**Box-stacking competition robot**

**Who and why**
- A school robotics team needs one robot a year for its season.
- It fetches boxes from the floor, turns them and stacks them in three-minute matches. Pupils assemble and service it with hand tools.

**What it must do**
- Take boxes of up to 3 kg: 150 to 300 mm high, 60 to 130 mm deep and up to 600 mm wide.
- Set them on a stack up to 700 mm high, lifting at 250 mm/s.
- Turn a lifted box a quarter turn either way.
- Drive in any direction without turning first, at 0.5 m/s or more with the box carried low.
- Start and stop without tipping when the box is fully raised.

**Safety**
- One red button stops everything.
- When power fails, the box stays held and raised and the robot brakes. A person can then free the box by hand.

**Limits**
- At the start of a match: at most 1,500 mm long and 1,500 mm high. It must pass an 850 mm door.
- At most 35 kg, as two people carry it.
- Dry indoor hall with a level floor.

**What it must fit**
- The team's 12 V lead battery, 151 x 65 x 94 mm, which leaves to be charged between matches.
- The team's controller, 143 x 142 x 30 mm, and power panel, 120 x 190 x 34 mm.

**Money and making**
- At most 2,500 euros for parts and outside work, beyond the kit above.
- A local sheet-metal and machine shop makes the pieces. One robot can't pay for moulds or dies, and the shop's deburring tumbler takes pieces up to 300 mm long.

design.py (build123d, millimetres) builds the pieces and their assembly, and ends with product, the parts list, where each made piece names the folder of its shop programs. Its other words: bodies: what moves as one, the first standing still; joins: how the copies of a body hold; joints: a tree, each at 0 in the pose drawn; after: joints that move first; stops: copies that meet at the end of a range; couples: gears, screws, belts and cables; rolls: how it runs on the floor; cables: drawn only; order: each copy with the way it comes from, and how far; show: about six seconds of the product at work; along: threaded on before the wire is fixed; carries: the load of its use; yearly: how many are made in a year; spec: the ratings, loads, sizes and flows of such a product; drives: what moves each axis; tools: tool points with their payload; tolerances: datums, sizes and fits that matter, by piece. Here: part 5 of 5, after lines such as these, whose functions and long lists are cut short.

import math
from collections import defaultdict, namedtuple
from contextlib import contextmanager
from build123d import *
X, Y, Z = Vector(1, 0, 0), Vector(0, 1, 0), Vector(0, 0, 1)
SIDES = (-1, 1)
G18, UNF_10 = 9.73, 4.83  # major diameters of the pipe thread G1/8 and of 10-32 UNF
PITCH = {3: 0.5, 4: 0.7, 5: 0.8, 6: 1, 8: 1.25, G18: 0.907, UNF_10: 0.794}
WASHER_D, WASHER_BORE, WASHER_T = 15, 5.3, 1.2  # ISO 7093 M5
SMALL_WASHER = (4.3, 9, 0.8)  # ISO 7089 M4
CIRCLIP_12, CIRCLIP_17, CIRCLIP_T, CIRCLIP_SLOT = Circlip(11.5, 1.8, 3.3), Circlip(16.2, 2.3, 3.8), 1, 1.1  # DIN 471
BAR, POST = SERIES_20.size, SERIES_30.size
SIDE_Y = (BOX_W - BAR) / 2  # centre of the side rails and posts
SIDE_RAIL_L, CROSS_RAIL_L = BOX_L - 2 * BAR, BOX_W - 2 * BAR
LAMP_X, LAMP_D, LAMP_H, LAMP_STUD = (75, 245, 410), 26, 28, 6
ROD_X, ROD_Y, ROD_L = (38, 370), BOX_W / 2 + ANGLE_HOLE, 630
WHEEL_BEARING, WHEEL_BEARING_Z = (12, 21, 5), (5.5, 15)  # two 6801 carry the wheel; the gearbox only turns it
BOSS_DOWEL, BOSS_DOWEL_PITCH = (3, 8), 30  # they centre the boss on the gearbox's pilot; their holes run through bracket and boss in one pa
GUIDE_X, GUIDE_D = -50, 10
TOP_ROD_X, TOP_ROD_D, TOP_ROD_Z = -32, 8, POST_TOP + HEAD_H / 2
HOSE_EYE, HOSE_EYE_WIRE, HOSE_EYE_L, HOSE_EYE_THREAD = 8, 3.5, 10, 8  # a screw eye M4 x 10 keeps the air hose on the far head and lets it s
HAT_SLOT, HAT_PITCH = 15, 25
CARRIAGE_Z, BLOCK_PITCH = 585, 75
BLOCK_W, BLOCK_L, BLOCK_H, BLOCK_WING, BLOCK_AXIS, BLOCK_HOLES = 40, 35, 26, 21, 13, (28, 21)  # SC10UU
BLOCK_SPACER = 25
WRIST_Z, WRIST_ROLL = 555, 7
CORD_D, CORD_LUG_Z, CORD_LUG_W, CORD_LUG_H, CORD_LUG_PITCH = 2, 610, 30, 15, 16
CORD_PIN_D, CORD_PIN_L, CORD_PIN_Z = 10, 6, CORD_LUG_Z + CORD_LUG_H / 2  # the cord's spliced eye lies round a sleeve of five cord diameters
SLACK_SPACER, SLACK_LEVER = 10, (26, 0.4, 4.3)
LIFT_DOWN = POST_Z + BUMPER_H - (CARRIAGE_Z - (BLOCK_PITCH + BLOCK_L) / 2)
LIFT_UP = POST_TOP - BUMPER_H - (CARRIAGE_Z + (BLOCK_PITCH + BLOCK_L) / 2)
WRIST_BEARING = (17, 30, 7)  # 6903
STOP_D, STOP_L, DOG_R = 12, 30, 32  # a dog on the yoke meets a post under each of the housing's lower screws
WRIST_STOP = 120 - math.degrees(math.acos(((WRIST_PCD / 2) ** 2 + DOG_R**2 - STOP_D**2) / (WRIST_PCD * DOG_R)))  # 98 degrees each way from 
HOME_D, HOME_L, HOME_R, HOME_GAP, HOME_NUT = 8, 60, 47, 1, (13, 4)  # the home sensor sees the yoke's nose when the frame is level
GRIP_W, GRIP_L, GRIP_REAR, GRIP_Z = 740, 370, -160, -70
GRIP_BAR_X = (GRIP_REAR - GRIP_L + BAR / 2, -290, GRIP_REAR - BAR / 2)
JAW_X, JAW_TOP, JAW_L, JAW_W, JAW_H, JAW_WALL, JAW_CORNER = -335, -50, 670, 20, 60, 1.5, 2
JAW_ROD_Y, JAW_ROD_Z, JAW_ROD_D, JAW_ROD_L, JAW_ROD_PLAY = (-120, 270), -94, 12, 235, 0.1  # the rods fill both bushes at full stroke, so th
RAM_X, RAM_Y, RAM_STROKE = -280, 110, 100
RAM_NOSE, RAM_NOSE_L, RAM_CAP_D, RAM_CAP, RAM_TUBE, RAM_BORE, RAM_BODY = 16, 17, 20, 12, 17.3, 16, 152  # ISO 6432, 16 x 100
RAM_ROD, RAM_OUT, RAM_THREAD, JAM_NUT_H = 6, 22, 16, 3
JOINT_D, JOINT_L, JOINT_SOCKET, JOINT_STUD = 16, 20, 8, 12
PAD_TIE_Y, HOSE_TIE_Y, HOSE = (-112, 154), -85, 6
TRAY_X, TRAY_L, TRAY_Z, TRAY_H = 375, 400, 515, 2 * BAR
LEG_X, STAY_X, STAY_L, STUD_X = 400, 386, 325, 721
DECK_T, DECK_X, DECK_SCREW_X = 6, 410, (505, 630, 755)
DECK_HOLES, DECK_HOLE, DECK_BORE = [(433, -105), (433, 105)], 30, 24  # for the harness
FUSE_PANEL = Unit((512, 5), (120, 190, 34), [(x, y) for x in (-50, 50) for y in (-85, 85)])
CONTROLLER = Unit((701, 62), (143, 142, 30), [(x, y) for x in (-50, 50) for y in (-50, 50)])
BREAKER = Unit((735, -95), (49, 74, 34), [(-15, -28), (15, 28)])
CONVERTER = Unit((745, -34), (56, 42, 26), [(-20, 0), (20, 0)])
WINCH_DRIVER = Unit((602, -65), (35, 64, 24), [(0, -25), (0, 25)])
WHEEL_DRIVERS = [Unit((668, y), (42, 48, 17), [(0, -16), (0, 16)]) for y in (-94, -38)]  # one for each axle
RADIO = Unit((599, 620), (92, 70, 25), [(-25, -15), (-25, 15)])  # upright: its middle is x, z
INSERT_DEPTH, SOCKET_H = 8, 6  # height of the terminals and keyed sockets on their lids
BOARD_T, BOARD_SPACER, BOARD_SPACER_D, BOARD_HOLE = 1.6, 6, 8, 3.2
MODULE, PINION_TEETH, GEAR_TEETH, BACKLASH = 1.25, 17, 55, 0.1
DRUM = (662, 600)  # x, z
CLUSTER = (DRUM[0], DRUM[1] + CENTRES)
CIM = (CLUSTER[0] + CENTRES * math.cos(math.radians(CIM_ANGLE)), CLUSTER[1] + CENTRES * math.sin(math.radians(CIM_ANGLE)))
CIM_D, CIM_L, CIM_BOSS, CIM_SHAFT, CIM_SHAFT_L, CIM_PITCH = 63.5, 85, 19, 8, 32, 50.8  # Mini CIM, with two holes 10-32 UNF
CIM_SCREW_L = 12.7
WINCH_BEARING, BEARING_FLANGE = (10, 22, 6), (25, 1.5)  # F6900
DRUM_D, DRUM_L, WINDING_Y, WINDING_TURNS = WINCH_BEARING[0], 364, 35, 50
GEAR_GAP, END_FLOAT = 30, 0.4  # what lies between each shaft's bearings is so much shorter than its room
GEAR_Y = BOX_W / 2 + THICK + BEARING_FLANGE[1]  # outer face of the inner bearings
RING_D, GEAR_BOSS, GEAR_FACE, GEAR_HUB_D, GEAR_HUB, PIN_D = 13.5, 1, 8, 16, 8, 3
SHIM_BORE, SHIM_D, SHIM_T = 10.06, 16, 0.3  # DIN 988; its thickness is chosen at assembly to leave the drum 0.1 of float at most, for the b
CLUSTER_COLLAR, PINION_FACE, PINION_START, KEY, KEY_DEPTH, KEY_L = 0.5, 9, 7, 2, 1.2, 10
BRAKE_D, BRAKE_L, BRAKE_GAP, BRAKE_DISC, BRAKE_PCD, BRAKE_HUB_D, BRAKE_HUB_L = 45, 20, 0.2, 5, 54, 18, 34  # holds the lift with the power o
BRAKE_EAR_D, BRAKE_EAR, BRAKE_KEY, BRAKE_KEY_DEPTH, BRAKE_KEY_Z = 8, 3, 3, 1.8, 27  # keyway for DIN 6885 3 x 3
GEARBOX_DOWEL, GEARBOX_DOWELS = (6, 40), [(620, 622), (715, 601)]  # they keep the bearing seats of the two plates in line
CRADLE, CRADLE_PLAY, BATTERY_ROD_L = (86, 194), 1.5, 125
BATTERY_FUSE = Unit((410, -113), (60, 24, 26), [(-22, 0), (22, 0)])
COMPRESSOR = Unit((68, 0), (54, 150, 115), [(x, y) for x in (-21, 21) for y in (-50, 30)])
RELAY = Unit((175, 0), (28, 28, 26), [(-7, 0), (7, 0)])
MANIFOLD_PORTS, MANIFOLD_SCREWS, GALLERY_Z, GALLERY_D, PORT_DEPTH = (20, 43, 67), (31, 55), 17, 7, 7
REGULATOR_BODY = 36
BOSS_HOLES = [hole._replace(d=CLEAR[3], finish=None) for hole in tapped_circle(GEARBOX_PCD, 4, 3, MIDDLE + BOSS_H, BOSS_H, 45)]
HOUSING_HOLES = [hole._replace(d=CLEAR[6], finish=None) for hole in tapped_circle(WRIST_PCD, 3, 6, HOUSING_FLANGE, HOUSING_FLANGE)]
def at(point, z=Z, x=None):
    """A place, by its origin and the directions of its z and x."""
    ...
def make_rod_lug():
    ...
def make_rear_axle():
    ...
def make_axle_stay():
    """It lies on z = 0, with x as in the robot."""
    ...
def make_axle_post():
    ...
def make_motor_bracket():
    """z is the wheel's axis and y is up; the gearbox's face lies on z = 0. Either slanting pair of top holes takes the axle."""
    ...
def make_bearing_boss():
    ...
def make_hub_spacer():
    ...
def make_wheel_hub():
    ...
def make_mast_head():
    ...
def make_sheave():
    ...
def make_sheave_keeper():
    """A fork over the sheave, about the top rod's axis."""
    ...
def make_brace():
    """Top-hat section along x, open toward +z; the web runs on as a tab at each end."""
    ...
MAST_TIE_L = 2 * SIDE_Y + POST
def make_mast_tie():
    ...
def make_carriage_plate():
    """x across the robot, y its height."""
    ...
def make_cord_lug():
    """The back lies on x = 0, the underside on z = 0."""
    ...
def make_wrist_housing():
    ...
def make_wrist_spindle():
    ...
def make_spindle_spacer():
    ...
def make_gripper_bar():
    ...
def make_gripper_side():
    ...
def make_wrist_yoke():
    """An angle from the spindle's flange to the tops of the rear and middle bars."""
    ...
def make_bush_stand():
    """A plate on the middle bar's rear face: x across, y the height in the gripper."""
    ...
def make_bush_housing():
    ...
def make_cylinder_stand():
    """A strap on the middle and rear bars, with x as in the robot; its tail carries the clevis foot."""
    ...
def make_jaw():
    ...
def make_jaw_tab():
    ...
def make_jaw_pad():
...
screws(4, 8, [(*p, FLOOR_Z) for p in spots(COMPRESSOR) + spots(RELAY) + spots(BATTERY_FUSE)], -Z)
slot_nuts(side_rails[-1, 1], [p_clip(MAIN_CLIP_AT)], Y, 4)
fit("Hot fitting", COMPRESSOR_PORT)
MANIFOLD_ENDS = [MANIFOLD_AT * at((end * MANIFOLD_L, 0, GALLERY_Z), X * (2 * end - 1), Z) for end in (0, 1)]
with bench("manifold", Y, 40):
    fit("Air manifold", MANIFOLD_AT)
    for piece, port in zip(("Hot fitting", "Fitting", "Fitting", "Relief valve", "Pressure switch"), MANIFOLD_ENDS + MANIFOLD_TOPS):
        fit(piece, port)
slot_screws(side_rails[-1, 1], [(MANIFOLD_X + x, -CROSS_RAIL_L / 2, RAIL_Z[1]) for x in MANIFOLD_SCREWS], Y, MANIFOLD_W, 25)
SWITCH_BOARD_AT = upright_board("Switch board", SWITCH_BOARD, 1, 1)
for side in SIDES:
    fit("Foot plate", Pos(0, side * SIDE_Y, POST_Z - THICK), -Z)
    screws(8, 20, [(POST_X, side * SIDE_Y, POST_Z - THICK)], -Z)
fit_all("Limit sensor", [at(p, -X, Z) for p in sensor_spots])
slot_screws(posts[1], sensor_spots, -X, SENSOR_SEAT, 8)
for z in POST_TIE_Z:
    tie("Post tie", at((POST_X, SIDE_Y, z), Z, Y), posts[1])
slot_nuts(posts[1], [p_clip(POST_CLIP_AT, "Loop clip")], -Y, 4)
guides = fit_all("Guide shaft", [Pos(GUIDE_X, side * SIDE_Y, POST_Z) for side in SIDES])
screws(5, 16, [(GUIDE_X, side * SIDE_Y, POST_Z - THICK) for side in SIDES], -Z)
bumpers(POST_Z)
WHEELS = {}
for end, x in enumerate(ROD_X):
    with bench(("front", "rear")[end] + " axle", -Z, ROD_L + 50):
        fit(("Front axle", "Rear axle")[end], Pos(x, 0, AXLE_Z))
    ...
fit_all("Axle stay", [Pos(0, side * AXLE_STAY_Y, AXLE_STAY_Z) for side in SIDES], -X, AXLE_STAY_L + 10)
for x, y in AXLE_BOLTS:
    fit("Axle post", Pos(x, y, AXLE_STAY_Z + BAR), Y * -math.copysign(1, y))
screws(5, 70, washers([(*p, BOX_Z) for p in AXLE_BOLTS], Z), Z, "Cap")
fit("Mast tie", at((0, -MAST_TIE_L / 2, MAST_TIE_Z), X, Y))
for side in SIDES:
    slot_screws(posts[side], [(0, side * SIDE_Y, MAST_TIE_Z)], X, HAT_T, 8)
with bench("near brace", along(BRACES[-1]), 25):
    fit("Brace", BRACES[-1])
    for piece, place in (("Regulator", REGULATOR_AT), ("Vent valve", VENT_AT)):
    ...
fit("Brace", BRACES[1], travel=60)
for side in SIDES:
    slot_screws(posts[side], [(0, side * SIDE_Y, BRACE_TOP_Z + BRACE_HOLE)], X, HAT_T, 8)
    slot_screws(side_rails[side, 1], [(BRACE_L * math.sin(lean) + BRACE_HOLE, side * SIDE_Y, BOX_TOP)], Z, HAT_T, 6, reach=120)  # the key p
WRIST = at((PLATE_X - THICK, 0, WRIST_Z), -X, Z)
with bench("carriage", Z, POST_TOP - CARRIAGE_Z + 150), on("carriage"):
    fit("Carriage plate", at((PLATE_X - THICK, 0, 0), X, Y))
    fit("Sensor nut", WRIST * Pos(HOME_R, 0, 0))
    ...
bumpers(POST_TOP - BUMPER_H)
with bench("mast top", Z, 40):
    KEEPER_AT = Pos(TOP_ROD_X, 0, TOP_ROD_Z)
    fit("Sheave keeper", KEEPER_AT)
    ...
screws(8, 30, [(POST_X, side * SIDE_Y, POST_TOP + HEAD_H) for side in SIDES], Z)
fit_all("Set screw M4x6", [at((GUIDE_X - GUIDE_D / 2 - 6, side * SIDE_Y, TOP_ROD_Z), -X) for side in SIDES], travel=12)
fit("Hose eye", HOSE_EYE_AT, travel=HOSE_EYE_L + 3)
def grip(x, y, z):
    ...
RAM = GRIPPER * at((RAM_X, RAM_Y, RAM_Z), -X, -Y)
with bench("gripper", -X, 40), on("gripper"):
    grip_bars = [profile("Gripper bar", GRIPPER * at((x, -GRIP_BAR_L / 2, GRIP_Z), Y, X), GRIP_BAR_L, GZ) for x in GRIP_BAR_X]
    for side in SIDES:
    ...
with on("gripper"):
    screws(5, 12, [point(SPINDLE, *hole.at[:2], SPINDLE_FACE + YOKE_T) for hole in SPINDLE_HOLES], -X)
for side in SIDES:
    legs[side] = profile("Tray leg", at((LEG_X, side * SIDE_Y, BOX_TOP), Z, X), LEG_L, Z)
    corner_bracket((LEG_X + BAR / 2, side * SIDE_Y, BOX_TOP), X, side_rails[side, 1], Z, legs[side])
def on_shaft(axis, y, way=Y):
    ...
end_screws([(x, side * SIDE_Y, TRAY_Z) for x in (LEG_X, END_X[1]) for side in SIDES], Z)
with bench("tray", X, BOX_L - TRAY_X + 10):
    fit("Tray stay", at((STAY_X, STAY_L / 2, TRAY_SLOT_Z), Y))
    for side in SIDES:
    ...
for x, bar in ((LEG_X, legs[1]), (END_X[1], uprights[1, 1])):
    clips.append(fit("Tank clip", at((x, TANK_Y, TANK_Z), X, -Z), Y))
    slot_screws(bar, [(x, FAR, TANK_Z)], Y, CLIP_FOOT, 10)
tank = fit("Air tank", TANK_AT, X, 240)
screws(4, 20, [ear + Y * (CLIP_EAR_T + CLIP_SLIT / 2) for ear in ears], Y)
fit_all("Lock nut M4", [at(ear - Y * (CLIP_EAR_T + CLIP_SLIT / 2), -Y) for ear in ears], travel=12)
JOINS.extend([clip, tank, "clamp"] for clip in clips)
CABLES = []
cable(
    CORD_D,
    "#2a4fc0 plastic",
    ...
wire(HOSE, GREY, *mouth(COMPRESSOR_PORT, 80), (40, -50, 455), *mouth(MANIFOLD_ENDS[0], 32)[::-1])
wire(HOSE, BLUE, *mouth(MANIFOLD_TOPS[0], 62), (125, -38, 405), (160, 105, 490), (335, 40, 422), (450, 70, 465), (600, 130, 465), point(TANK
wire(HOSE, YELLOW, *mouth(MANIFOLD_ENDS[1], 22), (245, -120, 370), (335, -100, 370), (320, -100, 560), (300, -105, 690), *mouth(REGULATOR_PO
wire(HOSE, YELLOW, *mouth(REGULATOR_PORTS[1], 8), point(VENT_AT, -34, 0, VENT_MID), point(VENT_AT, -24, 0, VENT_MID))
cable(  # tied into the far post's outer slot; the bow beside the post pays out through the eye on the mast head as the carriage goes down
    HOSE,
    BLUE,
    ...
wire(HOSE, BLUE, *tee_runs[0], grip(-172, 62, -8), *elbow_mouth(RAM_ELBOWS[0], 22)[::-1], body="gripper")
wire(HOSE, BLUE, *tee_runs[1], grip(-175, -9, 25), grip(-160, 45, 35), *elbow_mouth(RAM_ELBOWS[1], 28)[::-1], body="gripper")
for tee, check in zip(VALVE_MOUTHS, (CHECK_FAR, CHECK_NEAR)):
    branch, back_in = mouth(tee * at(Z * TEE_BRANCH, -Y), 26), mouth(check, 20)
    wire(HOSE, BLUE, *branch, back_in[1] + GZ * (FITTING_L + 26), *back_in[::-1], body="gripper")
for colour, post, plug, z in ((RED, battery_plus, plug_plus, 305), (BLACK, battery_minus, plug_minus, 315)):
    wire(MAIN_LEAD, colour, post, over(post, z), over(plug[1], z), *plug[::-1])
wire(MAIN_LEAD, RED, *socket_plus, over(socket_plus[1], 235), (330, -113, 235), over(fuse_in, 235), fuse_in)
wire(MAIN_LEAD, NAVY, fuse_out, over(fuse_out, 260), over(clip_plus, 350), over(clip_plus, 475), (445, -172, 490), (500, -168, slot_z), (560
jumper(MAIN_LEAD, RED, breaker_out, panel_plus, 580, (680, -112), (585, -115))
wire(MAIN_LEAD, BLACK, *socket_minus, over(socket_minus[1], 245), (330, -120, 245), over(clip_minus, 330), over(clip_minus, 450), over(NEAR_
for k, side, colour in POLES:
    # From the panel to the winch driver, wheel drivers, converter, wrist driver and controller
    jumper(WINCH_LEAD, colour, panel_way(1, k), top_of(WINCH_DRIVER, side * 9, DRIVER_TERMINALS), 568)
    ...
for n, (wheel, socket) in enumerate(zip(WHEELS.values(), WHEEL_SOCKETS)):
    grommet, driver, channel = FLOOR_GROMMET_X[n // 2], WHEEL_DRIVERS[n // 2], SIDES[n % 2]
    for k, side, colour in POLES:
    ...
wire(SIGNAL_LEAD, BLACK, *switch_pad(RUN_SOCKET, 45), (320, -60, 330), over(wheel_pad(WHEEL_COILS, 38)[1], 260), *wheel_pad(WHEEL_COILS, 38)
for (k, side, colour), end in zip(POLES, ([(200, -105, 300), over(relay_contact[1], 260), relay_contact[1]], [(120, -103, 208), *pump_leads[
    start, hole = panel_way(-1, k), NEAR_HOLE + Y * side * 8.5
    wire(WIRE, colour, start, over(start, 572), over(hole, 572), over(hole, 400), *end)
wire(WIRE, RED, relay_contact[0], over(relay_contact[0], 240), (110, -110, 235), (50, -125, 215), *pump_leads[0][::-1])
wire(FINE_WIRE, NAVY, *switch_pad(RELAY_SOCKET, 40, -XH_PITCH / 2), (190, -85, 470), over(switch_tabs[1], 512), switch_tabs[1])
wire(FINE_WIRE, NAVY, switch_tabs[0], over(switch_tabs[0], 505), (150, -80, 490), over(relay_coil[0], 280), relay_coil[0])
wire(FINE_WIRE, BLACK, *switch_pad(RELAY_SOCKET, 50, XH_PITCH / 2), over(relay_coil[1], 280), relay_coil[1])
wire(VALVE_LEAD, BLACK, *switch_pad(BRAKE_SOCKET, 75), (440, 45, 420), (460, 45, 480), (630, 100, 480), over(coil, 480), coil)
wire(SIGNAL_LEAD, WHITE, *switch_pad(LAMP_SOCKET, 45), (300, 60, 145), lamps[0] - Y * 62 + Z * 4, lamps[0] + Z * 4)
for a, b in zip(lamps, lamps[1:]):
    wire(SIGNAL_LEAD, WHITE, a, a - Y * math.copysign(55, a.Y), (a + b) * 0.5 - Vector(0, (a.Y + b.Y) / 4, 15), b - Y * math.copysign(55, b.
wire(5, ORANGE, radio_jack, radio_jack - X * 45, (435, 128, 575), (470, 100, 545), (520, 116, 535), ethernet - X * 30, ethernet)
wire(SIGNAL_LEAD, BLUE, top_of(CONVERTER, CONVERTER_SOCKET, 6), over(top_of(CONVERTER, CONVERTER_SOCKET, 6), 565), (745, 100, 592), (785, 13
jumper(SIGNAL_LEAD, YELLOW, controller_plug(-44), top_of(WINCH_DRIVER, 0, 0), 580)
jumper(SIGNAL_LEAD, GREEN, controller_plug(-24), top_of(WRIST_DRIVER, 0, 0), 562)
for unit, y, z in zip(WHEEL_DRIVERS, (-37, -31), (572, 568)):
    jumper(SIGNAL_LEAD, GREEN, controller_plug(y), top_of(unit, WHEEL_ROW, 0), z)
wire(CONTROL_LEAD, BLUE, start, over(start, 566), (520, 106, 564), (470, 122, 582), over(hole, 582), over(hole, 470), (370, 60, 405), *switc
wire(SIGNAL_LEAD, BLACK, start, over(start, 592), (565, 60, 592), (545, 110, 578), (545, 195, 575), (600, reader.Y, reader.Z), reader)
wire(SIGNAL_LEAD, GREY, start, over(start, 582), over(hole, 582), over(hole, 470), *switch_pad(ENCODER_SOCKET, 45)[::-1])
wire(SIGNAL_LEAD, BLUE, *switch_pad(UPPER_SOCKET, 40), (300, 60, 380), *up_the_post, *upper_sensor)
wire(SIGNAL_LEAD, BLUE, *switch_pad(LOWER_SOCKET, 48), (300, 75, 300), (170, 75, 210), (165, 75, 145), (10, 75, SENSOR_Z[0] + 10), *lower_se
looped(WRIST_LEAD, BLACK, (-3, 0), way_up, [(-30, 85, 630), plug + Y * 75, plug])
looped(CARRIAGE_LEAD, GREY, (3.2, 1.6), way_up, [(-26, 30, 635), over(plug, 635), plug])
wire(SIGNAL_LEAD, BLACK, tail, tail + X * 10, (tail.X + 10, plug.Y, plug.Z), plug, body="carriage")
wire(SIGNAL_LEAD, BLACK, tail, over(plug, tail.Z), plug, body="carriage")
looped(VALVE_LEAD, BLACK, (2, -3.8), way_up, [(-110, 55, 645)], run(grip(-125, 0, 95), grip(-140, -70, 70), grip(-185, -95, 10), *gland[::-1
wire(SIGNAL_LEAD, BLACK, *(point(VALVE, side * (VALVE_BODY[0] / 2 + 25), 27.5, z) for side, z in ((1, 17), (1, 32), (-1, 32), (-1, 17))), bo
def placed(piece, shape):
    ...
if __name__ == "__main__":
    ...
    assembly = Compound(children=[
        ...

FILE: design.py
        *placed("Motor bracket", make_motor_bracket()),  # Motor bracket
        *placed("Boss dowel", make_dowel(*BOSS_DOWEL)),  # Boss dowel
        *placed("Wheel motor", make_wheel_motor()),  # Wheel motor
        *placed("Wheel motor shaft", make_wheel_motor_shaft()),  # Wheel motor shaft
        *placed("Wheel encoder", make_wheel_encoder()),  # Wheel encoder
        *placed("Bearing boss", make_bearing_boss()),  # Bearing boss
        *placed("Wheel bearing outer ring", make_outer_ring(WHEEL_BEARING)),  # Wheel bearing outer ring
        *placed("Wheel bearing inner ring", make_inner_ring(WHEEL_BEARING)),  # Wheel bearing inner ring
        *placed("Wheel hub", make_wheel_hub()),  # Wheel hub
        *placed("Hub spacer", make_hub_spacer()),  # Hub spacer
        *placed("Hub circlip", make_circlip(CIRCLIP_12)),  # Hub circlip
        *placed("Omni wheel", make_omni_wheel()),  # Omni wheel
        *placed("Omni roller", make_omni_roller()),  # Omni roller
        *placed("Threaded rod", make_threaded_rod(8, ROD_L)),  # Threaded rod
        *placed("Rod lug", make_rod_lug()),  # Rod lug
        *placed("Rear axle", make_rear_axle()),  # Rear axle
        *placed("Axle stay", make_axle_stay()),  # Axle stay
        *placed("Axle post", make_axle_post()),  # Axle post
        *placed("Mast tie", make_mast_tie()),  # Mast tie
        *placed("Brace", make_brace()),  # Brace
        *placed("Regulator", make_regulator()),  # Regulator
        *placed("Vent valve", make_vent_valve()),  # Vent valve
        *placed("Gauge", make_gauge()),  # Gauge
        *placed("Gauge dial", make_gauge_dial()),  # Gauge dial
        *placed("Carriage plate", make_carriage_plate()),  # Carriage plate
        *placed("Home sensor", make_home_sensor()),  # Home sensor
        *placed("Sensor nut", make_nut(HOME_D, *HOME_NUT)),  # Sensor nut
        *placed("Block spacer", make_ring(5.3, 10, BLOCK_SPACER)),  # Block spacer
        *placed("Ball bush block", make_ball_bush_block()),  # Ball bush block
        *placed("Cord lug", make_cord_lug()),  # Cord lug
        *placed("Cord sleeve", make_ring(WASHER_BORE, CORD_PIN_D, CORD_PIN_L)),  # Cord sleeve
        *placed("Cord eye", make_cord_eye()),  # Cord eye
        *placed("Switch spacer", make_ring(BOARD_HOLE, 6, SLACK_SPACER)),  # Switch spacer
        *placed("Slack switch", make_slack_switch()),  # Slack switch
        *placed("Wrist housing", make_wrist_housing()),  # Wrist housing
        *placed("Wrist bearing outer ring", make_outer_ring(WRIST_BEARING)),  # Wrist bearing outer ring
        *placed("Wrist bearing inner ring", make_inner_ring(WRIST_BEARING)),  # Wrist bearing inner ring
        *placed("Wrist spindle", make_wrist_spindle()),  # Wrist spindle
        *placed("Spindle spacer", make_spindle_spacer()),  # Spindle spacer
        *placed("Wrist circlip", make_circlip(CIRCLIP_17)),  # Wrist circlip
        *placed("Wrist motor", make_wrist_motor()),  # Wrist motor
        *placed("Wrist motor cover", make_wrist_motor_cover()),  # Wrist motor cover
        *placed("Wrist motor shaft", make_wrist_motor_shaft()),  # Wrist motor shaft
        *placed("Stop spacer", make_ring(6.4, STOP_D, STOP_L)),  # Stop spacer
        *placed("Top rod", make_ground_shaft(TOP_ROD_D, MAST_TIE_L)),  # Top rod
        *placed("Sheave", make_sheave()),  # Sheave
        *placed("Sheave keeper", make_sheave_keeper()),  # Sheave keeper
        *placed("Mast head", make_mast_head()),  # Mast head
        *placed("Hose eye", make_hose_eye()),  # Hose eye
        *placed("Gripper bar", make_gripper_bar()),  # Gripper bar
        *placed("Gripper side", make_gripper_side()),  # Gripper side
        *placed("Short pad", make_short_pad()),  # Short pad
        *placed("Long pad", make_long_pad()),  # Long pad
        *placed("Black tie", make_cable_tie(BAR, BAR)),  # Black tie
        *placed("Hose tie", make_cable_tie(BAR, BAR + HOSE)),  # Hose tie
        *placed("Black screw", make_cap_screw(4, 6)),  # Black screw
        *placed("Bush stand", make_bush_stand()),  # Bush stand
        *placed("Cylinder stand", make_cylinder_stand()),  # Cylinder stand
        *placed("Bush housing", make_bush_housing()),  # Bush housing
        *placed("Jaw bush", make_ball_bush()),  # Jaw bush
        *placed("Cylinder", make_cylinder()),  # Cylinder
        *placed("Cylinder rod", make_cylinder_rod()),  # Cylinder rod
        *placed("Clevis foot", make_clevis_foot()),  # Clevis foot
        *placed("Clevis pin", make_clevis_pin()),  # Clevis pin
        *placed("Clevis ring", make_clevis_ring()),  # Clevis ring
        *placed("Throttle", make_throttle()),  # Throttle
        *placed("Jam nut", make_nut(RAM_ROD, 10, JAM_NUT_H)),  # Jam nut
        *placed("Floating joint", make_floating_joint()),  # Floating joint
        *placed("Jaw", make_jaw()),  # Jaw
        *placed("Jaw tab", make_jaw_tab()),  # Jaw tab
        *placed("Jaw pad", make_jaw_pad()),  # Jaw pad
        *placed("Jaw rod", make_ground_shaft(JAW_ROD_D, JAW_ROD_L, 6)),  # Jaw rod
        *placed("Wrist yoke", make_wrist_yoke()),  # Wrist yoke
        *placed("Valve", make_valve()),  # Valve
        *placed("Valve coil", make_valve_coil()),  # Valve coil
        *placed("Silencer", make_silencer()),  # Silencer
        *placed("Elbow", make_elbow(G18)),  # Elbow
        *placed("Run tee", make_run_tee()),  # Run tee
        *placed("Air cross", make_air_cross()),  # Air cross
        *placed("Check valve", make_fitting()),  # Check valve
        *placed("Tray leg", make_tray_leg()),  # Tray leg
        *placed("Tray stay", make_threaded_rod(5, STAY_L)),  # Tray stay
        *placed("Tray rail", make_tray_rail()),  # Tray rail
        *placed("Tray batten", make_tray_batten()),  # Tray batten
        *placed("Tray deck", make_tray_deck()),  # Tray deck
        *placed("Deck grommet", make_grommet(DECK_HOLE, DECK_BORE, DECK_T)),  # Deck grommet
        *placed("Tray tie", make_cable_tie(BAR, TRAY_H + DECK_T)),  # Tray tie
        *placed("Bearing plate", make_bearing_plate()),  # Bearing plate
        *placed("Winch bearing outer ring", make_outer_ring(WINCH_BEARING, BEARING_FLANGE)),  # Winch bearing outer ring
        *placed("Winch bearing inner ring", make_inner_ring(WINCH_BEARING)),  # Winch bearing inner ring
        *placed("Fuse panel", make_fuse_panel()),  # Fuse panel
        *placed("Panel terminals", make_panel_terminals()),  # Panel terminals
        *placed("Branch breaker", make_branch_breaker()),  # Branch breaker
        *placed("Main breaker", make_main_breaker()),  # Main breaker
        *placed("Stop button", make_stop_button()),  # Stop button
        *placed("Controller", make_controller()),  # Controller
        *placed("Converter", make_converter()),  # Converter
        *placed("Speed controller", make_speed_controller()),  # Speed controller
        *placed("Wheel driver", make_wheel_driver()),  # Wheel driver
        *placed("Wheel board", make_wheel_board()),  # Wheel board
        *placed("Gearbox plate", make_gearbox_plate()),  # Gearbox plate
        *placed("Gearbox dowel", make_dowel(*GEARBOX_DOWEL)),  # Gearbox dowel
        *placed("Winch shaft", make_winch_shaft()),  # Winch shaft
        *placed("Winch gear", make_winch_gear()),  # Winch gear
        *placed("Spring pin", make_spring_pin()),  # Spring pin
        *placed("Drum shim", make_ring(SHIM_BORE, SHIM_D, SHIM_T)),  # Drum shim
        *placed("Shaft sleeve", make_shaft_sleeve()),  # Shaft sleeve
        *placed("Cluster shaft", make_cluster_shaft()),  # Cluster shaft
        *placed("Magnet holder", make_magnet_holder()),  # Magnet holder
        *placed("Encoder magnet", make_encoder_magnet()),  # Encoder magnet
        *placed("Gearbox spacer", make_ring(5.3, 10, GEAR_GAP)),  # Gearbox spacer
        *placed("Gear guard", make_gear_guard()),  # Gear guard
        *placed("Motor plate", make_motor_plate()),  # Motor plate
        *placed("Brake key", make_key(BRAKE_KEY)),  # Brake key
        *placed("Winch brake", make_winch_brake()),  # Winch brake
        *placed("Winch brake hub", make_winch_brake_hub()),  # Winch brake hub
        *placed("Lift encoder", make_lift_encoder()),  # Lift encoder
        *placed("Winch motor", make_winch_motor()),  # Winch motor
        *placed("Winch motor shaft", make_winch_motor_shaft()),  # Winch motor shaft
        *placed("Motor ring", make_motor_ring()),  # Motor ring
        *placed("Motor screw", make_button_screw(UNF_10, CIM_SCREW_L)),  # Motor screw
        *placed("Key", make_key(KEY)),  # Key
        *placed("Motor pinion", make_motor_pinion()),  # Motor pinion
        *placed("Cord winding", make_cord_winding()),  # Cord winding
        *placed("Radio plate", make_radio_plate()),  # Radio plate
        *placed("Radio", make_radio()),  # Radio
        *placed("Tank clip", make_tank_clip()),  # Tank clip
        *placed("Air tank", make_tank()),  # Air tank
        *placed("Button screw M3x12", make_button_screw(3, 12)),  # Button screw M3x12
        *placed("Button screw M3x20", make_button_screw(3, 20)),  # Button screw M3x20
        *placed("Button screw M4x8", make_button_screw(4, 8)),  # Button screw M4x8
        *placed("Button screw M4x10", make_button_screw(4, 10)),  # Button screw M4x10
        *placed("Button screw M4x12", make_button_screw(4, 12)),  # Button screw M4x12
        *placed("Button screw M4x20", make_button_screw(4, 20)),  # Button screw M4x20
        *placed("Button screw M5x6", make_button_screw(5, 6)),  # Button screw M5x6
        *placed("Button screw M5x8", make_button_screw(5, 8)),  # Button screw M5x8
        *placed("Button screw M5x10", make_button_screw(5, 10)),  # Button screw M5x10
        *placed("Button screw M5x12", make_button_screw(5, 12)),  # Button screw M5x12
        *placed("Button screw M5x16", make_button_screw(5, 16)),  # Button screw M5x16
        *placed("Button screw M5x20", make_button_screw(5, 20)),  # Button screw M5x20
        *placed("Button screw M5x25", make_button_screw(5, 25)),  # Button screw M5x25
        *placed("Button screw M5x30", make_button_screw(5, 30)),  # Button screw M5x30
        *placed("Button screw M5x40", make_button_screw(5, 40)),  # Button screw M5x40
        *placed("Button screw M6x12", make_button_screw(6, 12)),  # Button screw M6x12
        *placed("Button screw M6x20", make_button_screw(6, 20)),  # Button screw M6x20
        *placed("Button screw M6x45", make_button_screw(6, 45)),  # Button screw M6x45
        *placed("Button screw M6x50", make_button_screw(6, 50)),  # Button screw M6x50
        *placed("Button screw M8x20", make_button_screw(8, 20)),  # Button screw M8x20
        *placed("Button screw M8x30", make_button_screw(8, 30)),  # Button screw M8x30
        *placed("Cap screw M3x8", make_cap_screw(3, 8)),  # Cap screw M3x8
        *placed("Cap screw M3x22", make_cap_screw(3, 22)),  # Cap screw M3x22
        *placed("Cap screw M3x25", make_cap_screw(3, 25)),  # Cap screw M3x25
        *placed("Cap screw M4x10", make_cap_screw(4, 10)),  # Cap screw M4x10
        *placed("Cap screw M4x35", make_cap_screw(4, 35)),  # Cap screw M4x35
        *placed("Cap screw M5x50", make_cap_screw(5, 50)),  # Cap screw M5x50
        *placed("Cap screw M5x70", make_cap_screw(5, 70)),  # Cap screw M5x70
        *placed("Hammer nut 20 M3", make_hammer_nut(20, 3)),  # Hammer nut 20 M3
        *placed("Hammer nut 20 M4", make_hammer_nut(20, 4)),  # Hammer nut 20 M4
        *placed("Hammer nut 20 M5", make_hammer_nut(20, 5)),  # Hammer nut 20 M5
        *placed("Hammer nut 30 M4", make_hammer_nut(30, 4)),  # Hammer nut 30 M4
        *placed("Hammer nut 30 M5", make_hammer_nut(30, 5)),  # Hammer nut 30 M5
        *placed("Lock nut M3", make_lock_nut(3)),  # Lock nut M3
        *placed("Lock nut M4", make_lock_nut(4)),  # Lock nut M4
        *placed("Lock nut M5", make_lock_nut(5)),  # Lock nut M5
        *placed("Lock nut M6", make_lock_nut(6)),  # Lock nut M6
        *placed("Nut M5", make_nut(5)),  # Nut M5
        *placed("Nut M8", make_nut(8)),  # Nut M8
        *placed("Set screw M4x4", make_set_screw(4, 4)),  # Set screw M4x4
        *placed("Set screw M4x5", make_set_screw(4, 5)),  # Set screw M4x5
        *placed("Set screw M4x6", make_set_screw(4, 6)),  # Set screw M4x6
        *placed("Small washer", make_ring(*SMALL_WASHER)),  # Small washer
        *placed("Washer", make_ring(WASHER_BORE, WASHER_D, WASHER_T)),  # Washer
    ])


def made(material, finish, *names):
    return {name: {"folder": name.lower().replace(" ", "_"), "material": material, "finish": finish} for name in names}


def bought(name, material, finish, grams, *threads):
    return {"bought": name, "material": material, "finish": finish, "grams": grams, **({"threads": list(threads)} if threads else {})}


def thread(d, start, way, depth, male=False, pitch=None):
    return {"male": male, "d": d, "pitch": pitch or PITCH[d], "from": xyz(start), "to": xyz(Vector(start) + way * depth)}


def insert_threads(unit):
    return [thread(4, (x, y, 0), Z, INSERT_DEPTH) for x, y in unit.screws]


def hammer_nut(size, d):
    _, _, thickness, _, neck = HAMMER[size]
    return bought(f"hammer nut for profile {size}, slot {6 if size == BAR else 8}, M{d}, steel", "mild steel", "zinc steel", 1 if size == BAR else 3, thread(d, (0, 0, neck), -Z, neck + thickness))


STANDARDS = {"Button screw": "ISO7380", "Cap screw": "ISO4762", "Set screw": "ISO4026", "Nut": "ISO4032", "Lock nut": "ISO10511"}
PIPE_STUD = thread(G18, (0, 0, 0), -Z, 6, True)
WHEEL_MOTOR = "brushed planetary gear motor 36 mm with 8 mm flatted shaft, 12 V, 2 A, 110 rpm, 1.5 N m, with 5 V Hall encoder"
OMNI_WHEEL = "double omni wheel 100 mm, 18 rubber rollers, 20 kg"
WINCH_MOTOR = "brushed DC motor Mini CIM 63 mm, 12 V, 5800 rpm, 0.16 N m at 13 A"
WINCH_BRAKE = "permanent-magnet power-off holding brake 45 mm, 12 V 11 W, 2 N m, hub bore 10 with keyway"
WRIST_MOTOR = "worm gear wiper motor 12 V, 45 rpm, 6 N m, 5 A, self-locking, with 5 V Hall encoder"
CYLINDER = "round air cylinder 16 x 100, magnetic piston, 121 N at 6 bar"
VALVE_NAME = "5/3 solenoid air valve, closed centre, with G1/8 ports and two coils 12 V 3 W"
PLUG_NAME = "keyed two-pole battery connector SB50, 50 A"
PANEL_NAME = "power distribution panel 12 V, 16 ways, with branch breakers 5 to 40 A"
BREAKER_NAME = "main circuit breaker 12 V 40 A with latching red stop button"
COMPRESSOR_NAME = "air compressor 12 V 7 A, 8 bar, with check valve and rubber mounts"
GAUGE_NAME = "back-entry pressure gauge 44, 0 to 10 bar, G1/8"
FLANGED_BEARING = "flanged ball bearing F6900ZZ 10 x 22 x 6"

PIECES = {
    **made("aluminium 6063-T6", "silver anodised aluminium", "Post", "Front upright", "Rear upright", "Side rail", "Cross rail", "Gripper bar", "Gripper side", "Tray leg", "Tray rail", "Corner bracket", "Rod lug", "Axle post"),
    **made("aluminium 6063-T6", "aluminium", "Axle stay"),
    **made("aluminium 6063-T6", "grey anodised aluminium", "Jaw"),
    **made("aluminium 6061-T6", "aluminium", "Front axle", "Rear axle", "Mast head", "Foot plate", "Battery bar", "Carriage plate", "Bush stand", "Cylinder stand", "Bearing plate", "Bearing boss", "Wrist housing", "Shaft sleeve", "Air manifold", "Hub spacer", "Spindle spacer", "Motor ring", "Sheave keeper", "Cord lug", "Bush housing", "Magnet holder"),
    **made("aluminium 5052-H32", "aluminium", "Floor plate", "Motor bracket", "Wrist yoke", "Radio plate"),
    **made("aluminium 6061-T6", "white paint", "Gearbox plate"),
    **made("aluminium 6061-T6", "black anodised aluminium", "Motor plate", "Jaw tab"),
    **made("aluminium 7075-T6", "aluminium", "Wheel hub", "Wrist spindle", "Winch gear"),
    **made("steel C45", "steel", "Winch shaft", "Cluster shaft", "Motor pinion"),
    **made("galvanised steel DX51D", "zinc steel", "Brace", "Mast tie"),
    **made("ABS", "#33343c plastic", "Side panel", "End panel"),
    **made("acetal (POM)", "white plastic", "Sheave"),
    **made("PETG", "white plastic", "Tank clip"),
    **made("PETG", "black plastic", "Gear guard"),
    **made("rubber NR", "black rubber", "Bumper", "Jaw pad", "Short pad", "Long pad"),
    **made("plywood", "plywood", "Tray deck", "Battery cradle"),
    **made("oak", "oak", "Tray batten"),
    **made("FR4", "#a01c22 plastic", "Wheel board"),
    **made("FR4", "black plastic", "Switch board"),
    **{name: {"bought": f"{STANDARDS[kind]} M{size}", "finish": "zinc steel"} for name in PLACES for kind, _, size in [name.rpartition(" M")] if kind in STANDARDS},
    "Hammer nut 20 M5": hammer_nut(BAR, 5),
    "Hammer nut 20 M4": hammer_nut(BAR, 4),
    "Hammer nut 20 M3": hammer_nut(BAR, 3),
    "Hammer nut 30 M5": hammer_nut(POST, 5),
    "Hammer nut 30 M4": hammer_nut(POST, 4),
    "Washer": bought("large washer ISO 7093 M5", "mild steel", "zinc steel", 1.5),
    "Small washer": {"bought": "ISO7089 M4", "finish": "zinc steel"},
    "Jam nut": {"bought": "ISO4035 M6", "finish": "zinc steel"},
    "Sensor nut": {"bought": "ISO4035 M8x1", "finish": "nickel"},
    "Wing nut": {"bought": "DIN315 M5", "finish": "zinc steel"},
    "Black screw": {"bought": "ISO4762 M4x6", "finish": "blackened steel"},
    "Motor screw": bought("socket button head screw ASME B18.3, 10-32 UNF x 1/2", "alloy steel", "blackened steel", 2.5, thread(UNF_10, (0, 0, 0), -Z, CIM_SCREW_L, True)),
    "Boss dowel": {"bought": "ISO2338 {}x{}".format(*BOSS_DOWEL)},
    "Gearbox dowel": {"bought": "ISO2338 {}x{}".format(*GEARBOX_DOWEL)},
    "Threaded rod": bought(f"threaded rod DIN 976 M8 x {ROD_L}, class 10.9", "alloy steel 42CrMo4", "zinc steel", 200, thread(8, (0, 0, 0), -Z, ROD_L, True)),
    "Battery rod": {"bought": f"ROD M5x{BATTERY_ROD_L}"},
    "Tray stay": {"bought": f"ROD M5x{STAY_L}"},
    "Spring pin": bought(f"spring pin ISO 8752 {PIN_D} x {GEAR_HUB_D}", "spring steel", "blackened spring steel", 0.5),
    "Key": bought("parallel key DIN6885 A 2 x 2 x 10, steel C45", "steel C45", "steel", 0.3),
    "Brake key": bought("parallel key DIN6885 A 3 x 3 x 10, steel C45", "steel C45", "steel", 0.7),
    "Hub circlip": bought("shaft circlip DIN 471 12 x 1, groove 11.5 x 1.1", "spring steel", "blackened spring steel", 0.5),
    "Wrist circlip": bought("shaft circlip DIN 471 17 x 1, groove 16.2 x 1.1", "spring steel", "blackened spring steel", 0.8),
    "Drum shim": bought(f"shim ring {DRUM_D} x {SHIM_D} x {SHIM_T}, steel, DIN 988", "steel strip, cold rolled", "steel", 0.3),
    "Stop spacer": bought("steel round spacer M6 x 30, plain, outside 12", "mild steel", "zinc steel", 19),
    "Cord sleeve": bought("aluminium round spacer M5 x 6, plain, outside 10", "aluminium", "aluminium", 0.9),
    "Switch spacer": bought("aluminium round spacer M3 x 10, plain, outside 6", "aluminium", "aluminium", 0.6),
    "Board spacer": bought("aluminium round spacer M3 x 6, plain, outside 8", "aluminium", "aluminium", 0.7),
    "Block spacer": bought("aluminium round spacer M5 x 25, plain, outside 10", "aluminium", "black anodised aluminium", 3.8),
    "Gearbox spacer": bought("aluminium round spacer M5 x 30, plain, outside 10", "aluminium", "aluminium", 4.6),
    "Cable tie": bought("white nylon cable tie, 140 long, 3.6 wide", "nylon", "white plastic", 0.5),
    "Floor tie": bought("white nylon cable tie, 160 long, 3.6 wide", "nylon", "white plastic", 0.5),
    "Black tie": bought("black nylon cable tie, 140 long, 3.6 wide", "nylon", "black plastic", 0.5),
    "Hose tie": bought("white nylon cable tie, 160 long, 3.6 wide", "nylon", "white plastic", 0.5),
    "Post tie": bought("white nylon cable tie, 200 long, 3.6 wide", "nylon", "white plastic", 0.7),
    "Tray tie": bought("white nylon cable tie, 300 long, 3.6 wide", "nylon", "white plastic", 0.8),
    "Side gasket": bought(f"panel gasket for slot 6 and a 1.5 mm panel, {SIDE_RAIL_L} long", "TPE", "black rubber", 12),
    "End gasket": bought(f"panel gasket for slot 6 and a 1.5 mm panel, {CROSS_RAIL_L} long", "TPE", "black rubber", 7),
    "Floor grommet": bought("rubber grommet for a 25 mm hole, 25 x 19, 1.5 mm panel", "rubber", "black rubber", 3),
    "Deck grommet": bought("rubber grommet for a 30 mm hole, 30 x 24, 6 mm panel", "rubber", "black rubber", 4),
    "P-clip": bought("nylon P-clip cable clamp 10 mm, 10 wide, M4, black", "nylon", "black plastic", 1),
    "Loop clip": bought("nylon P-clip cable clamp 13 mm, 10 wide, M4, black", "nylon", "black plastic", 1.2),
    "Hose eye": bought(f"screw eye M4 x {HOSE_EYE_L}, eye {HOSE_EYE}, zinc plated steel", "zinc steel", "zinc steel", 3.4, thread(4, (0, 0, 0), -Z, HOSE_EYE_THREAD, True)),
    "Guide shaft": bought("hardened and ground linear shaft 10 h6 x 1195, one end tapped M5", "hardened shaft steel", "chrome", 735, thread(5, (0, 0, 0), Z, 15)),
    "Top rod": bought("hardened and ground linear shaft 8 h6 x 320", "hardened shaft steel", "steel", 126),
    "Jaw rod": bought("hardened and ground linear shaft 12 h6 x 235, one end tapped M6", "hardened shaft steel", "chrome", 204, thread(6, (0, 0, 0), Z, 18)),
    "Ball bush block": bought("housed linear ball bush 10, block 40 x 35 x 26, 372 N", "aluminium", "aluminium", 92, *(thread(5, (i * BLOCK_HOLES[0] / 2, j * BLOCK_HOLES[1] / 2, 0), Z, 12) for i in SIDES for j in SIDES)),
    "Jaw bush": bought("linear ball bush LM12UU 12 x 21 x 30, 412 N, 598 N at rest", "steel", "steel", 42),
    **{f"Wheel bearing {ring} ring": {"bought": "BEARING 6801"} for ring in ("outer", "inner")},
    **{f"Wrist bearing {ring} ring": {"bought": "BEARING 6903"} for ring in ("outer", "inner")},
    "Winch bearing outer ring": bought(FLANGED_BEARING, "bearing steel", "steel", 8),
    "Winch bearing inner ring": bought(FLANGED_BEARING, "bearing steel", "steel", 3),
    "Omni wheel": bought(OMNI_WHEEL, "nylon", "#4a4c52 plastic", 150),
    "Omni roller": bought(OMNI_WHEEL, "rubber", "black rubber", 6),
    "Wheel motor": bought(WHEEL_MOTOR, "steel and zinc", "zinc steel", 397, *(thread(3, (*hole.at[:2], 0), -Z, 7) for hole in BOSS_HOLES)),
    "Wheel motor shaft": bought(WHEEL_MOTOR, "steel C45", "steel", 11),
    "Wheel encoder": bought(WHEEL_MOTOR, "plastic", "black plastic", 8),
    "Winch motor": bought(WINCH_MOTOR, "steel", "black paint", 960, *(thread(UNF_10, (side * CIM_PITCH / 2, 0, 0), -Z, 10) for side in SIDES)),
    "Winch motor shaft": bought(WINCH_MOTOR, "steel", "steel", 20),
    "Winch brake": bought(WINCH_BRAKE, "steel and copper", "black paint", 170),
    "Winch brake hub": bought(WINCH_BRAKE, "steel", "steel", 70, thread(4, (BRAKE_HUB_D / 2, 0, BRAKE_SET_Z), -X, (BRAKE_HUB_D - DRUM_D) / 2)),
    "Lift encoder": bought("magnetic shaft-end encoder 5 V, 1024 counts a turn", "plastic", "black plastic", 9),
    "Encoder magnet": bought("neodymium magnet 6 x 2.5, magnetised across", "neodymium", "nickel", 0.5),
    "Wrist motor": bought(WRIST_MOTOR, "aluminium and steel", "black paint", 890, *(thread(6, (*hole.at[:2], 0), -Z, 14) for hole in HOUSING_HOLES)),
    "Wrist motor cover": bought(WRIST_MOTOR, "steel", "#77767f paint", 60),

    "Wrist motor shaft": bought(WRIST_MOTOR, "steel", "steel", 28),
    "Cord winding": bought("braided Dyneema cord 2 mm, 3 kN", "polyethylene cord", "#2a4fc0 plastic", 5),
    "Cord eye": bought("eye splice in braided Dyneema cord 2 mm, buried 120 and lock-stitched, 2.7 kN", "polyethylene cord", "#2a4fc0 plastic", 0.5),
    "Cylinder": bought(CYLINDER, "stainless steel 304 and aluminium", "aluminium", 92, *(thread(5, (0, RAM_CAP_D / 2, z), -Y, 5) for z in RAM_PORTS)),
    "Cylinder rod": bought(CYLINDER, "stainless steel", "chrome", 44, thread(RAM_ROD, (0, 0, RAM_OUT), Z, RAM_THREAD, True)),
    "Clevis foot": bought("clevis foot for ISO 6432 cylinders 12 and 16, pin 6 at 27", "mild steel", "zinc steel", 35),
    "Clevis pin": bought("headed clevis pin 6 x 21, grooved for DIN 6799 4", "steel C45", "zinc steel", 5),
    "Clevis ring": bought("retaining E-ring DIN 6799 4", "spring steel", "blackened spring steel", 0.2),
    "Floating joint": bought("floating joint M6 for a 16 mm cylinder, 0.5 mm and 5 degrees", "steel", "zinc steel", 24, thread(RAM_ROD, (0, 0, 0), Z, JOINT_SOCKET), thread(RAM_ROD, (0, 0, JOINT_L), Z, JOINT_STUD, True)),
    "Valve": bought(VALVE_NAME, "aluminium", "aluminium", 78, *(thread(G18, port, Vector(0, -port[1], 0).normalized(), 8) for port in VALVE_PORTS)),
    "Valve coil": bought(VALVE_NAME, "plastic and copper", "black plastic", 60),
    "Fitting": bought("push-in pneumatic fitting G1/8, 6 mm tube, straight, 10 bar", "brass", "nickel", 14, PIPE_STUD),
    "Hot fitting": bought("all-metal push-in fitting G1/8, 6 mm tube, straight, FKM seal, 16 bar, 150 C", "brass", "nickel", 14, PIPE_STUD),
    "Elbow": bought("push-in elbow G1/8, 6 mm tube, 10 bar", "pbt and brass", "black plastic", 12, PIPE_STUD),
    "Run tee": bought("push-in run tee G1/8, two 6 mm tubes, 10 bar", "pbt and brass", "black plastic", 14, PIPE_STUD),
    "Air cross": bought("pneumatic cross G1/8, one male and three female ports, 10 bar", "aluminium", "black anodised aluminium", 14, PIPE_STUD, *(thread(G18, port.position, -along(port), PORT_DEPTH) for port in CROSS_PORTS)),
    "Check valve": bought("push-in check valve G1/8, 6 mm tube, flow from tube to thread, opens at 0.05 bar, 10 bar", "brass", "nickel", 16, PIPE_STUD),
    "Throttle": bought("one-way flow control elbow M5, meter-out, push-in 6 mm tube, 10 bar", "pbt and brass", "#1e78c8 plastic", 10, thread(5, (0, 0, 0), -Z, 4, True)),
    "Silencer": bought("flat sintered air silencer G1/8", "brass", "brass", 6, PIPE_STUD),
    "Relief valve": bought("air relief valve G1/8, opens at 8.6 bar, with a pull pin that empties the tank", "brass", "brass", 25, PIPE_STUD),
    "Pressure switch": bought("air pressure switch G1/8, opens at 8 bar, 12 V 2 A", "brass and plastic", "#23306e plastic", 35, PIPE_STUD),
    "Regulator": bought("air pressure regulator G1/8, 0.5 to 8 bar", "aluminium and plastic", "black plastic", 110, *(thread(5, (side * HAT_PITCH / 2, 0, 0), Z, 9) for side in SIDES), *(thread(G18, way * REGULATOR_BODY / 2 + Z * REGULATOR_MID, -way, 9) for way in (X, -X, -Y))),
    "Gauge": bought(GAUGE_NAME, "steel and brass", "black paint", 65, thread(G18, (0, 0, 0), -Z, 8, True)),
    "Gauge dial": bought(GAUGE_NAME, "aluminium", "white paint", 2),
    "Vent valve": bought("hand vent valve 3/2 with push-in ports, 6 mm tube, 10 bar", "pbt", "#d8dade plastic", 30, *(thread(5, (side * HAT_PITCH / 2, 0, 0), Z, 9) for side in SIDES)),
    "Air tank": bought("plastic air tank 574 mL, 8.6 bar, push-in port", "PP", "white plastic", 200),
    "Compressor": bought(COMPRESSOR_NAME, "aluminium and steel", "#55585e paint", 850, thread(G18, (0, COMPRESSOR_HEAD[1], COMPRESSOR.size[2]), -Z, 8)),
    "Compressor mount": bought(COMPRESSOR_NAME, "steel in rubber", "black rubber", 4, thread(4, (0, 0, 0), Z, INSERT_DEPTH)),
    "Battery": bought("sealed lead-acid battery 12 V 7 Ah, high rate, 151 x 65 x 94, M5 terminals", "ABS and lead", "black plastic", 2200),
    **{name: bought(PLUG_NAME, "polycarbonate and copper", "red plastic", 35) for name in ("Battery socket", "Battery plug")},
    "Battery fuse": bought("covered fuse holder with MIDI fuse 50 A, 32 V", "nylon and copper", "black plastic", 45, *insert_threads(BATTERY_FUSE)),
    "Main breaker": bought(BREAKER_NAME, "phenolic", "black plastic", 130, *insert_threads(BREAKER)),
    "Stop button": bought(BREAKER_NAME, "plastic", "red plastic", 1),
    "Fuse panel": bought(PANEL_NAME, "plastic and copper", "#1c1c1e plastic", 330, *insert_threads(FUSE_PANEL)),
    "Panel terminals": bought(PANEL_NAME, "plastic and copper", "#9c1f28 plastic", 70),
    "Branch breaker": bought(PANEL_NAME, "plastic and steel", "#303236 plastic", 8),
    "Controller": bought("robot controller 12 V 5 W, CAN, serial and 3.3 V digital ports, accelerometer, Ethernet", "plastic", "#6c7078 plastic", 330, *insert_threads(CONTROLLER)),
    "Converter": bought("DC converter module 12 V to steady 12 V, limited to 3 A", "plastic", "#59616c plastic", 60, *insert_threads(CONVERTER)),
    "Speed controller": bought("reversing speed controller 12 V 60 A with CAN, brake mode, current limit and an encoder port that feeds 5 V", "aluminium", "#9a9aa0 paint", 90, *insert_threads(WINCH_DRIVER)),
    "Wheel driver": bought("two-channel speed controller 12 V, 2 x 7.5 A, serial, with brake mode, settable current limit, heat cut-out and two encoder ports that feed 5 V", "plastic and aluminium", "#a01c22 plastic", 30, *insert_threads(WHEEL_DRIVERS[0])),
    "Radio": bought("Wi-Fi radio 12 V 6 W", "plastic", "white plastic", 110, *insert_threads(RADIO)),
    "Relay": bought("power relay 12 V coil, 30 A contact", "plastic", "black plastic", 30, *insert_threads(RELAY)),
    "Floor lamp": bought("blue LED lamp 12 V 1 W on an M5 stud", "polycarbonate", "#2a6cff plastic", 14, thread(5, (0, 0, 0), -Z, LAMP_STUD, True)),
    "Limit sensor": bought("flat inductive limit sensor 12 V, PNP, normally closed, 4 mm on any metal", "pbt", "black plastic", 8),
    "Home sensor": bought("inductive sensor M8 x 1 x 60, 12 V, PNP, 2 mm on any metal", "brass", "nickel", 16, thread(HOME_D, (0, 0, 0), -Z, HOME_L, True, 1)),
    "Slack switch": bought("sealed lever microswitch V3 with lead, 12 V 0.1 A, 0.3 N", "pbt", "black plastic", 8),
}

LIFT_RATIO = 360 / (math.pi * (DRUM_D + CORD_D))  # degrees of the drum for each millimetre of lift
STAGE = GEAR_TEETH / PINION_TEETH


def hinge(name, carrier, place, **more):
    return {"name": name, "type": "hinge", "on": carrier, "moves": more.pop("moves", name), "at": xyz(place.position), "axis": xyz(along(place)), **more}


product = {
    "name": "Omni-wheel competition lifter",
    "yearly": 1,
    "pieces": PIECES,
    "bodies": dict(BODIES),
    "joins": JOINS,  # "glue" is retaining compound in the winch and at the jaw's bushes, and contact adhesive under the pads
    # Each boss is screwed to its bracket over a stepped plug, which fills the bracket's pilot and the boss's bearing seat.
    # Both dowel holes are then drilled and reamed through the two, which are marked across their joint and stay a pair.
    "tolerances": {"together": [["Motor bracket", "Bearing boss"]]},
    "joints": [
        *(hinge(name, "base", wheel["face"]) for name, wheel in WHEELS.items()),
        {"name": "lift", "type": "slide", "on": "base", "moves": "carriage", "at": [GUIDE_X, -SIDE_Y, CARRIAGE_Z], "axis": [0, 0, 1], "range": [LIFT_DOWN, LIFT_UP], "after": {"wrist": -WRIST_ROLL}},
        # The frame stands upright only above about 420 mm; the controller knows the height from the lift's encoder, and keeps the frame off the floor.
        # At each start it runs the lift up to the upper sensor, and then turns the wrist gently until the home sensor finds it level.
        hinge("wrist", "carriage", at(WRIST.position, X), moves="gripper", range=[side * WRIST_STOP - WRIST_ROLL for side in SIDES]),
        {"name": "grip", "type": "slide", "on": "gripper", "moves": "jaw", "at": xyz(RAM.position), "axis": [-1, 0, 0], "range": [0, RAM_STROKE]},
        hinge("drum", "base", on_shaft(DRUM, GEAR_Y)),
        hinge("cluster", "base", on_shaft(CLUSTER, GEAR_Y)),
        hinge("winch rotor", "base", on_shaft(CIM, GEAR_Y)),
        hinge("sheave", "base", on_shaft((TOP_ROD_X, TOP_ROD_Z), 0)),
    ],
    "stops": [
        {"joint": "lift", "at": LIFT_DOWN, "between": [blocks[0], "Bumper-1"]},
        {"joint": "lift", "at": LIFT_UP, "between": [blocks[1], "Bumper-3"]},
        *({"joint": "wrist", "at": side * WRIST_STOP - WRIST_ROLL, "between": [dog, post]} for side, post in zip(SIDES, stop_posts)),
        *({"joint": "grip", "at": end, "between": ["Cylinder rod-1", "Cylinder-1"]} for end in (0, RAM_STROKE)),
    ],
    "couples": [
        # The cord only pulls, and the carriage sinks by its weight; when it is set down, the slack switch ends the paying out before a turn can loosen.
        # The 50 turns are drawn fixed, though they run from 39 to 67
        {"follows": "drum", "drive": "lift", "ratio": LIFT_RATIO, "cable": True},
        # The teeth stay soft: their flanks see 130 MPa at full load, and 210 at the motor's current limit.
        {"follows": "cluster", "drive": "drum", "ratio": -STAGE, "between": ["Cluster shaft-1", "Winch gear-1"]},
        {"follows": "winch rotor", "drive": "cluster", "ratio": -STAGE, "between": ["Motor pinion-1", "Winch gear-2"]},
    ],
    "drives": [
        # Loaded and fully raised, the robot would tip at 2.2 m/s2, or at 39 N on the frame. The drivers hold each wheel to a ramp of 1.5 m/s2 by its encoder, and brake it at rest.
        # The controller sets their limit so that thrust times the frame's height stays under 35 N m: 4 A, the peak, up to 200 mm, and 31 N at the top, where it allows 0.4 m/s.
        # A stall of one second, 2 degrees of tilt or a lost signal runs them down that ramp. Without power the wheel board's relays brake each motor through a resistor:
        # 2.1 m/s2 from full speed, and 1.1 from 0.4 m/s.
        *({"joint": name, "by": [wheel["motor"], wheel["shaft"]], "rated": 1.5, "peak": 3, "speed": 660} for name, wheel in WHEELS.items()),
        # 10.5:1 onto a 6 mm radius. The load is 88 N, and the brake holds 330. A snagged frame would lift the rear wheels at 175 N:
        # so the driver allows 13 A for a tenth of a second and then 10 A, which is 160 N, and the controller's accelerometer stops the lift at 2 degrees of tilt.
        {"joint": "lift", "by": ["Winch motor-1", "Winch motor shaft-1"], "rated": 160, "peak": 210, "speed": 250, "brake": True},
        {"joint": "wrist", "by": ["Wrist motor-1", "Wrist motor shaft-1"], "rated": 6, "peak": 20, "speed": 270},
        # The throttles set the speed. With both coils off the valve shuts all its ports: the jaw halts where it is, and keeps hold of its load.
        # The vent valve frees it, with or without power: both cylinder lines then empty through their check valves, whose poppets are not drawn
        {"joint": "grip", "by": ["Cylinder-1", "Cylinder rod-1"], "rated": 104, "peak": 121, "speed": 150},
    ],
    "tools": [{"on": "Jaw pad-1", "at": xyz(grip((JAW_X - JAW_W + GRIP_BAR_X[0] + BAR / 2) / 2, 0, GRIP_Z)), "payload_kg": 3}],
    "rolls": {"along": [-1, 0, 0], "wheels": [[name, *wheel["rollers"]] for name, wheel in WHEELS.items()]},
    # Main rail, 12 V: 7 Ah battery -> SB50 plug -> 50 A fuse -> 40 A main breaker, whose red button cuts everything -> fuse panel, all 6 mm2.
    #   20 A branch, 4 mm2:   winch speed controller (limit 13 A) -> winch motor, 7 A at full load
    #   15 A branch, 2.5 mm2: wrist speed controller (limit 15 A) -> lead of 2 x 1.5 mm2 in the carriage's loop -> wrist motor, 5 A
    #   10 A branch, 2.5 mm2, twice: wheel driver (limit 4 A a channel) -> wheel board J2 to J5 (JST VH, 1 mm2), through its relays -> wheel motors, 2 A each
    #   15 A branch, 2.5 mm2: relay contact -> compressor, 7 A
    #    5 A branch, 1 mm2:   controller, 0.4 A
    #    5 A branch, 1 mm2:   converter
    # Steady rail, 12 V from the converter, limited to 3 A; it takes 2.6 A at most.
    #   radio, 0.5 A; the orange Ethernet lead joins radio and controller
    #   switch board J1 (JST VH, 1 mm2), and from it (JST XH, 0.25 mm2): J2 -> winch brake, 0.9 A; J3 -> valve, one of two coils, 0.25 A;
    #   J4 -> floor lamps, 0.5 A; J5 -> pressure switch -> relay coil, 0.15 A; J7 -> wheel board J1, four relay coils, 0.24 A
    #   sensor branch, behind the switch board's 0.2 A polyfuse: J8, J9 -> upper and lower limit sensor; J10 -> the carriage's lead of 8 x 0.14 mm2 -> home sensor
    #   and slack switch (12 V, ground and two signals). The board divides the four 12 V signals down to 3.1 V.
    # Encoder rails, 5 V from each motor's own driver, 20 mA an encoder, in leads of 4 x 0.14 mm2 (5 V, ground, A, B):
    #   wheel drivers -> wheel encoders; winch speed controller -> lift encoder; wrist speed controller -> switch board J11 -> the other four cores of J10 -> wrist encoder
    # The controller's lead of 12 x 0.14 mm2 goes to switch board J6: six outputs, four inputs and two grounds. Leads of three cores, two signals and ground,
    # go to both speed controllers (CAN) and both wheel drivers (serial), which send back position, speed, current and temperature.
    # A sheathed lead with all its cores is drawn as one cable. Sockets and terminals are drawn; the keyed plugs and crimped lugs on the leads are not
    "cables": CABLES,
    "order": ORDER,
    "show": [
        {"light": True, "seconds": 0.2},
        {"move": {"roll": 300, "wrist": -WRIST_ROLL, "lift": -300}, "seconds": 1.3},
        {"move": {"grip": 80}, "seconds": 0.6},
        {"move": {"lift": 300, "roll": 0}, "seconds": 2.4},
        {"move": {"wrist": 90 - WRIST_ROLL}, "seconds": 0.8},
        {"move": {"wrist": 0, "lift": 0}, "seconds": 1.2},
        {"move": {"grip": 0}, "seconds": 0.6},
    ],
    "carries": [{"on": ["Gripper bar-1", "Jaw-1"], "newtons": 30}],
    "spec": {
        "grams": 25000,
        "volts": 12,
        "flows": [{"of": "air", "bar": 8, "in": xyz(point(MANIFOLD_ENDS[0], 0, 0, 10)), "out": xyz(point(MANIFOLD_ENDS[1], 0, 0, 10)), "bore": 4}],
    },
}
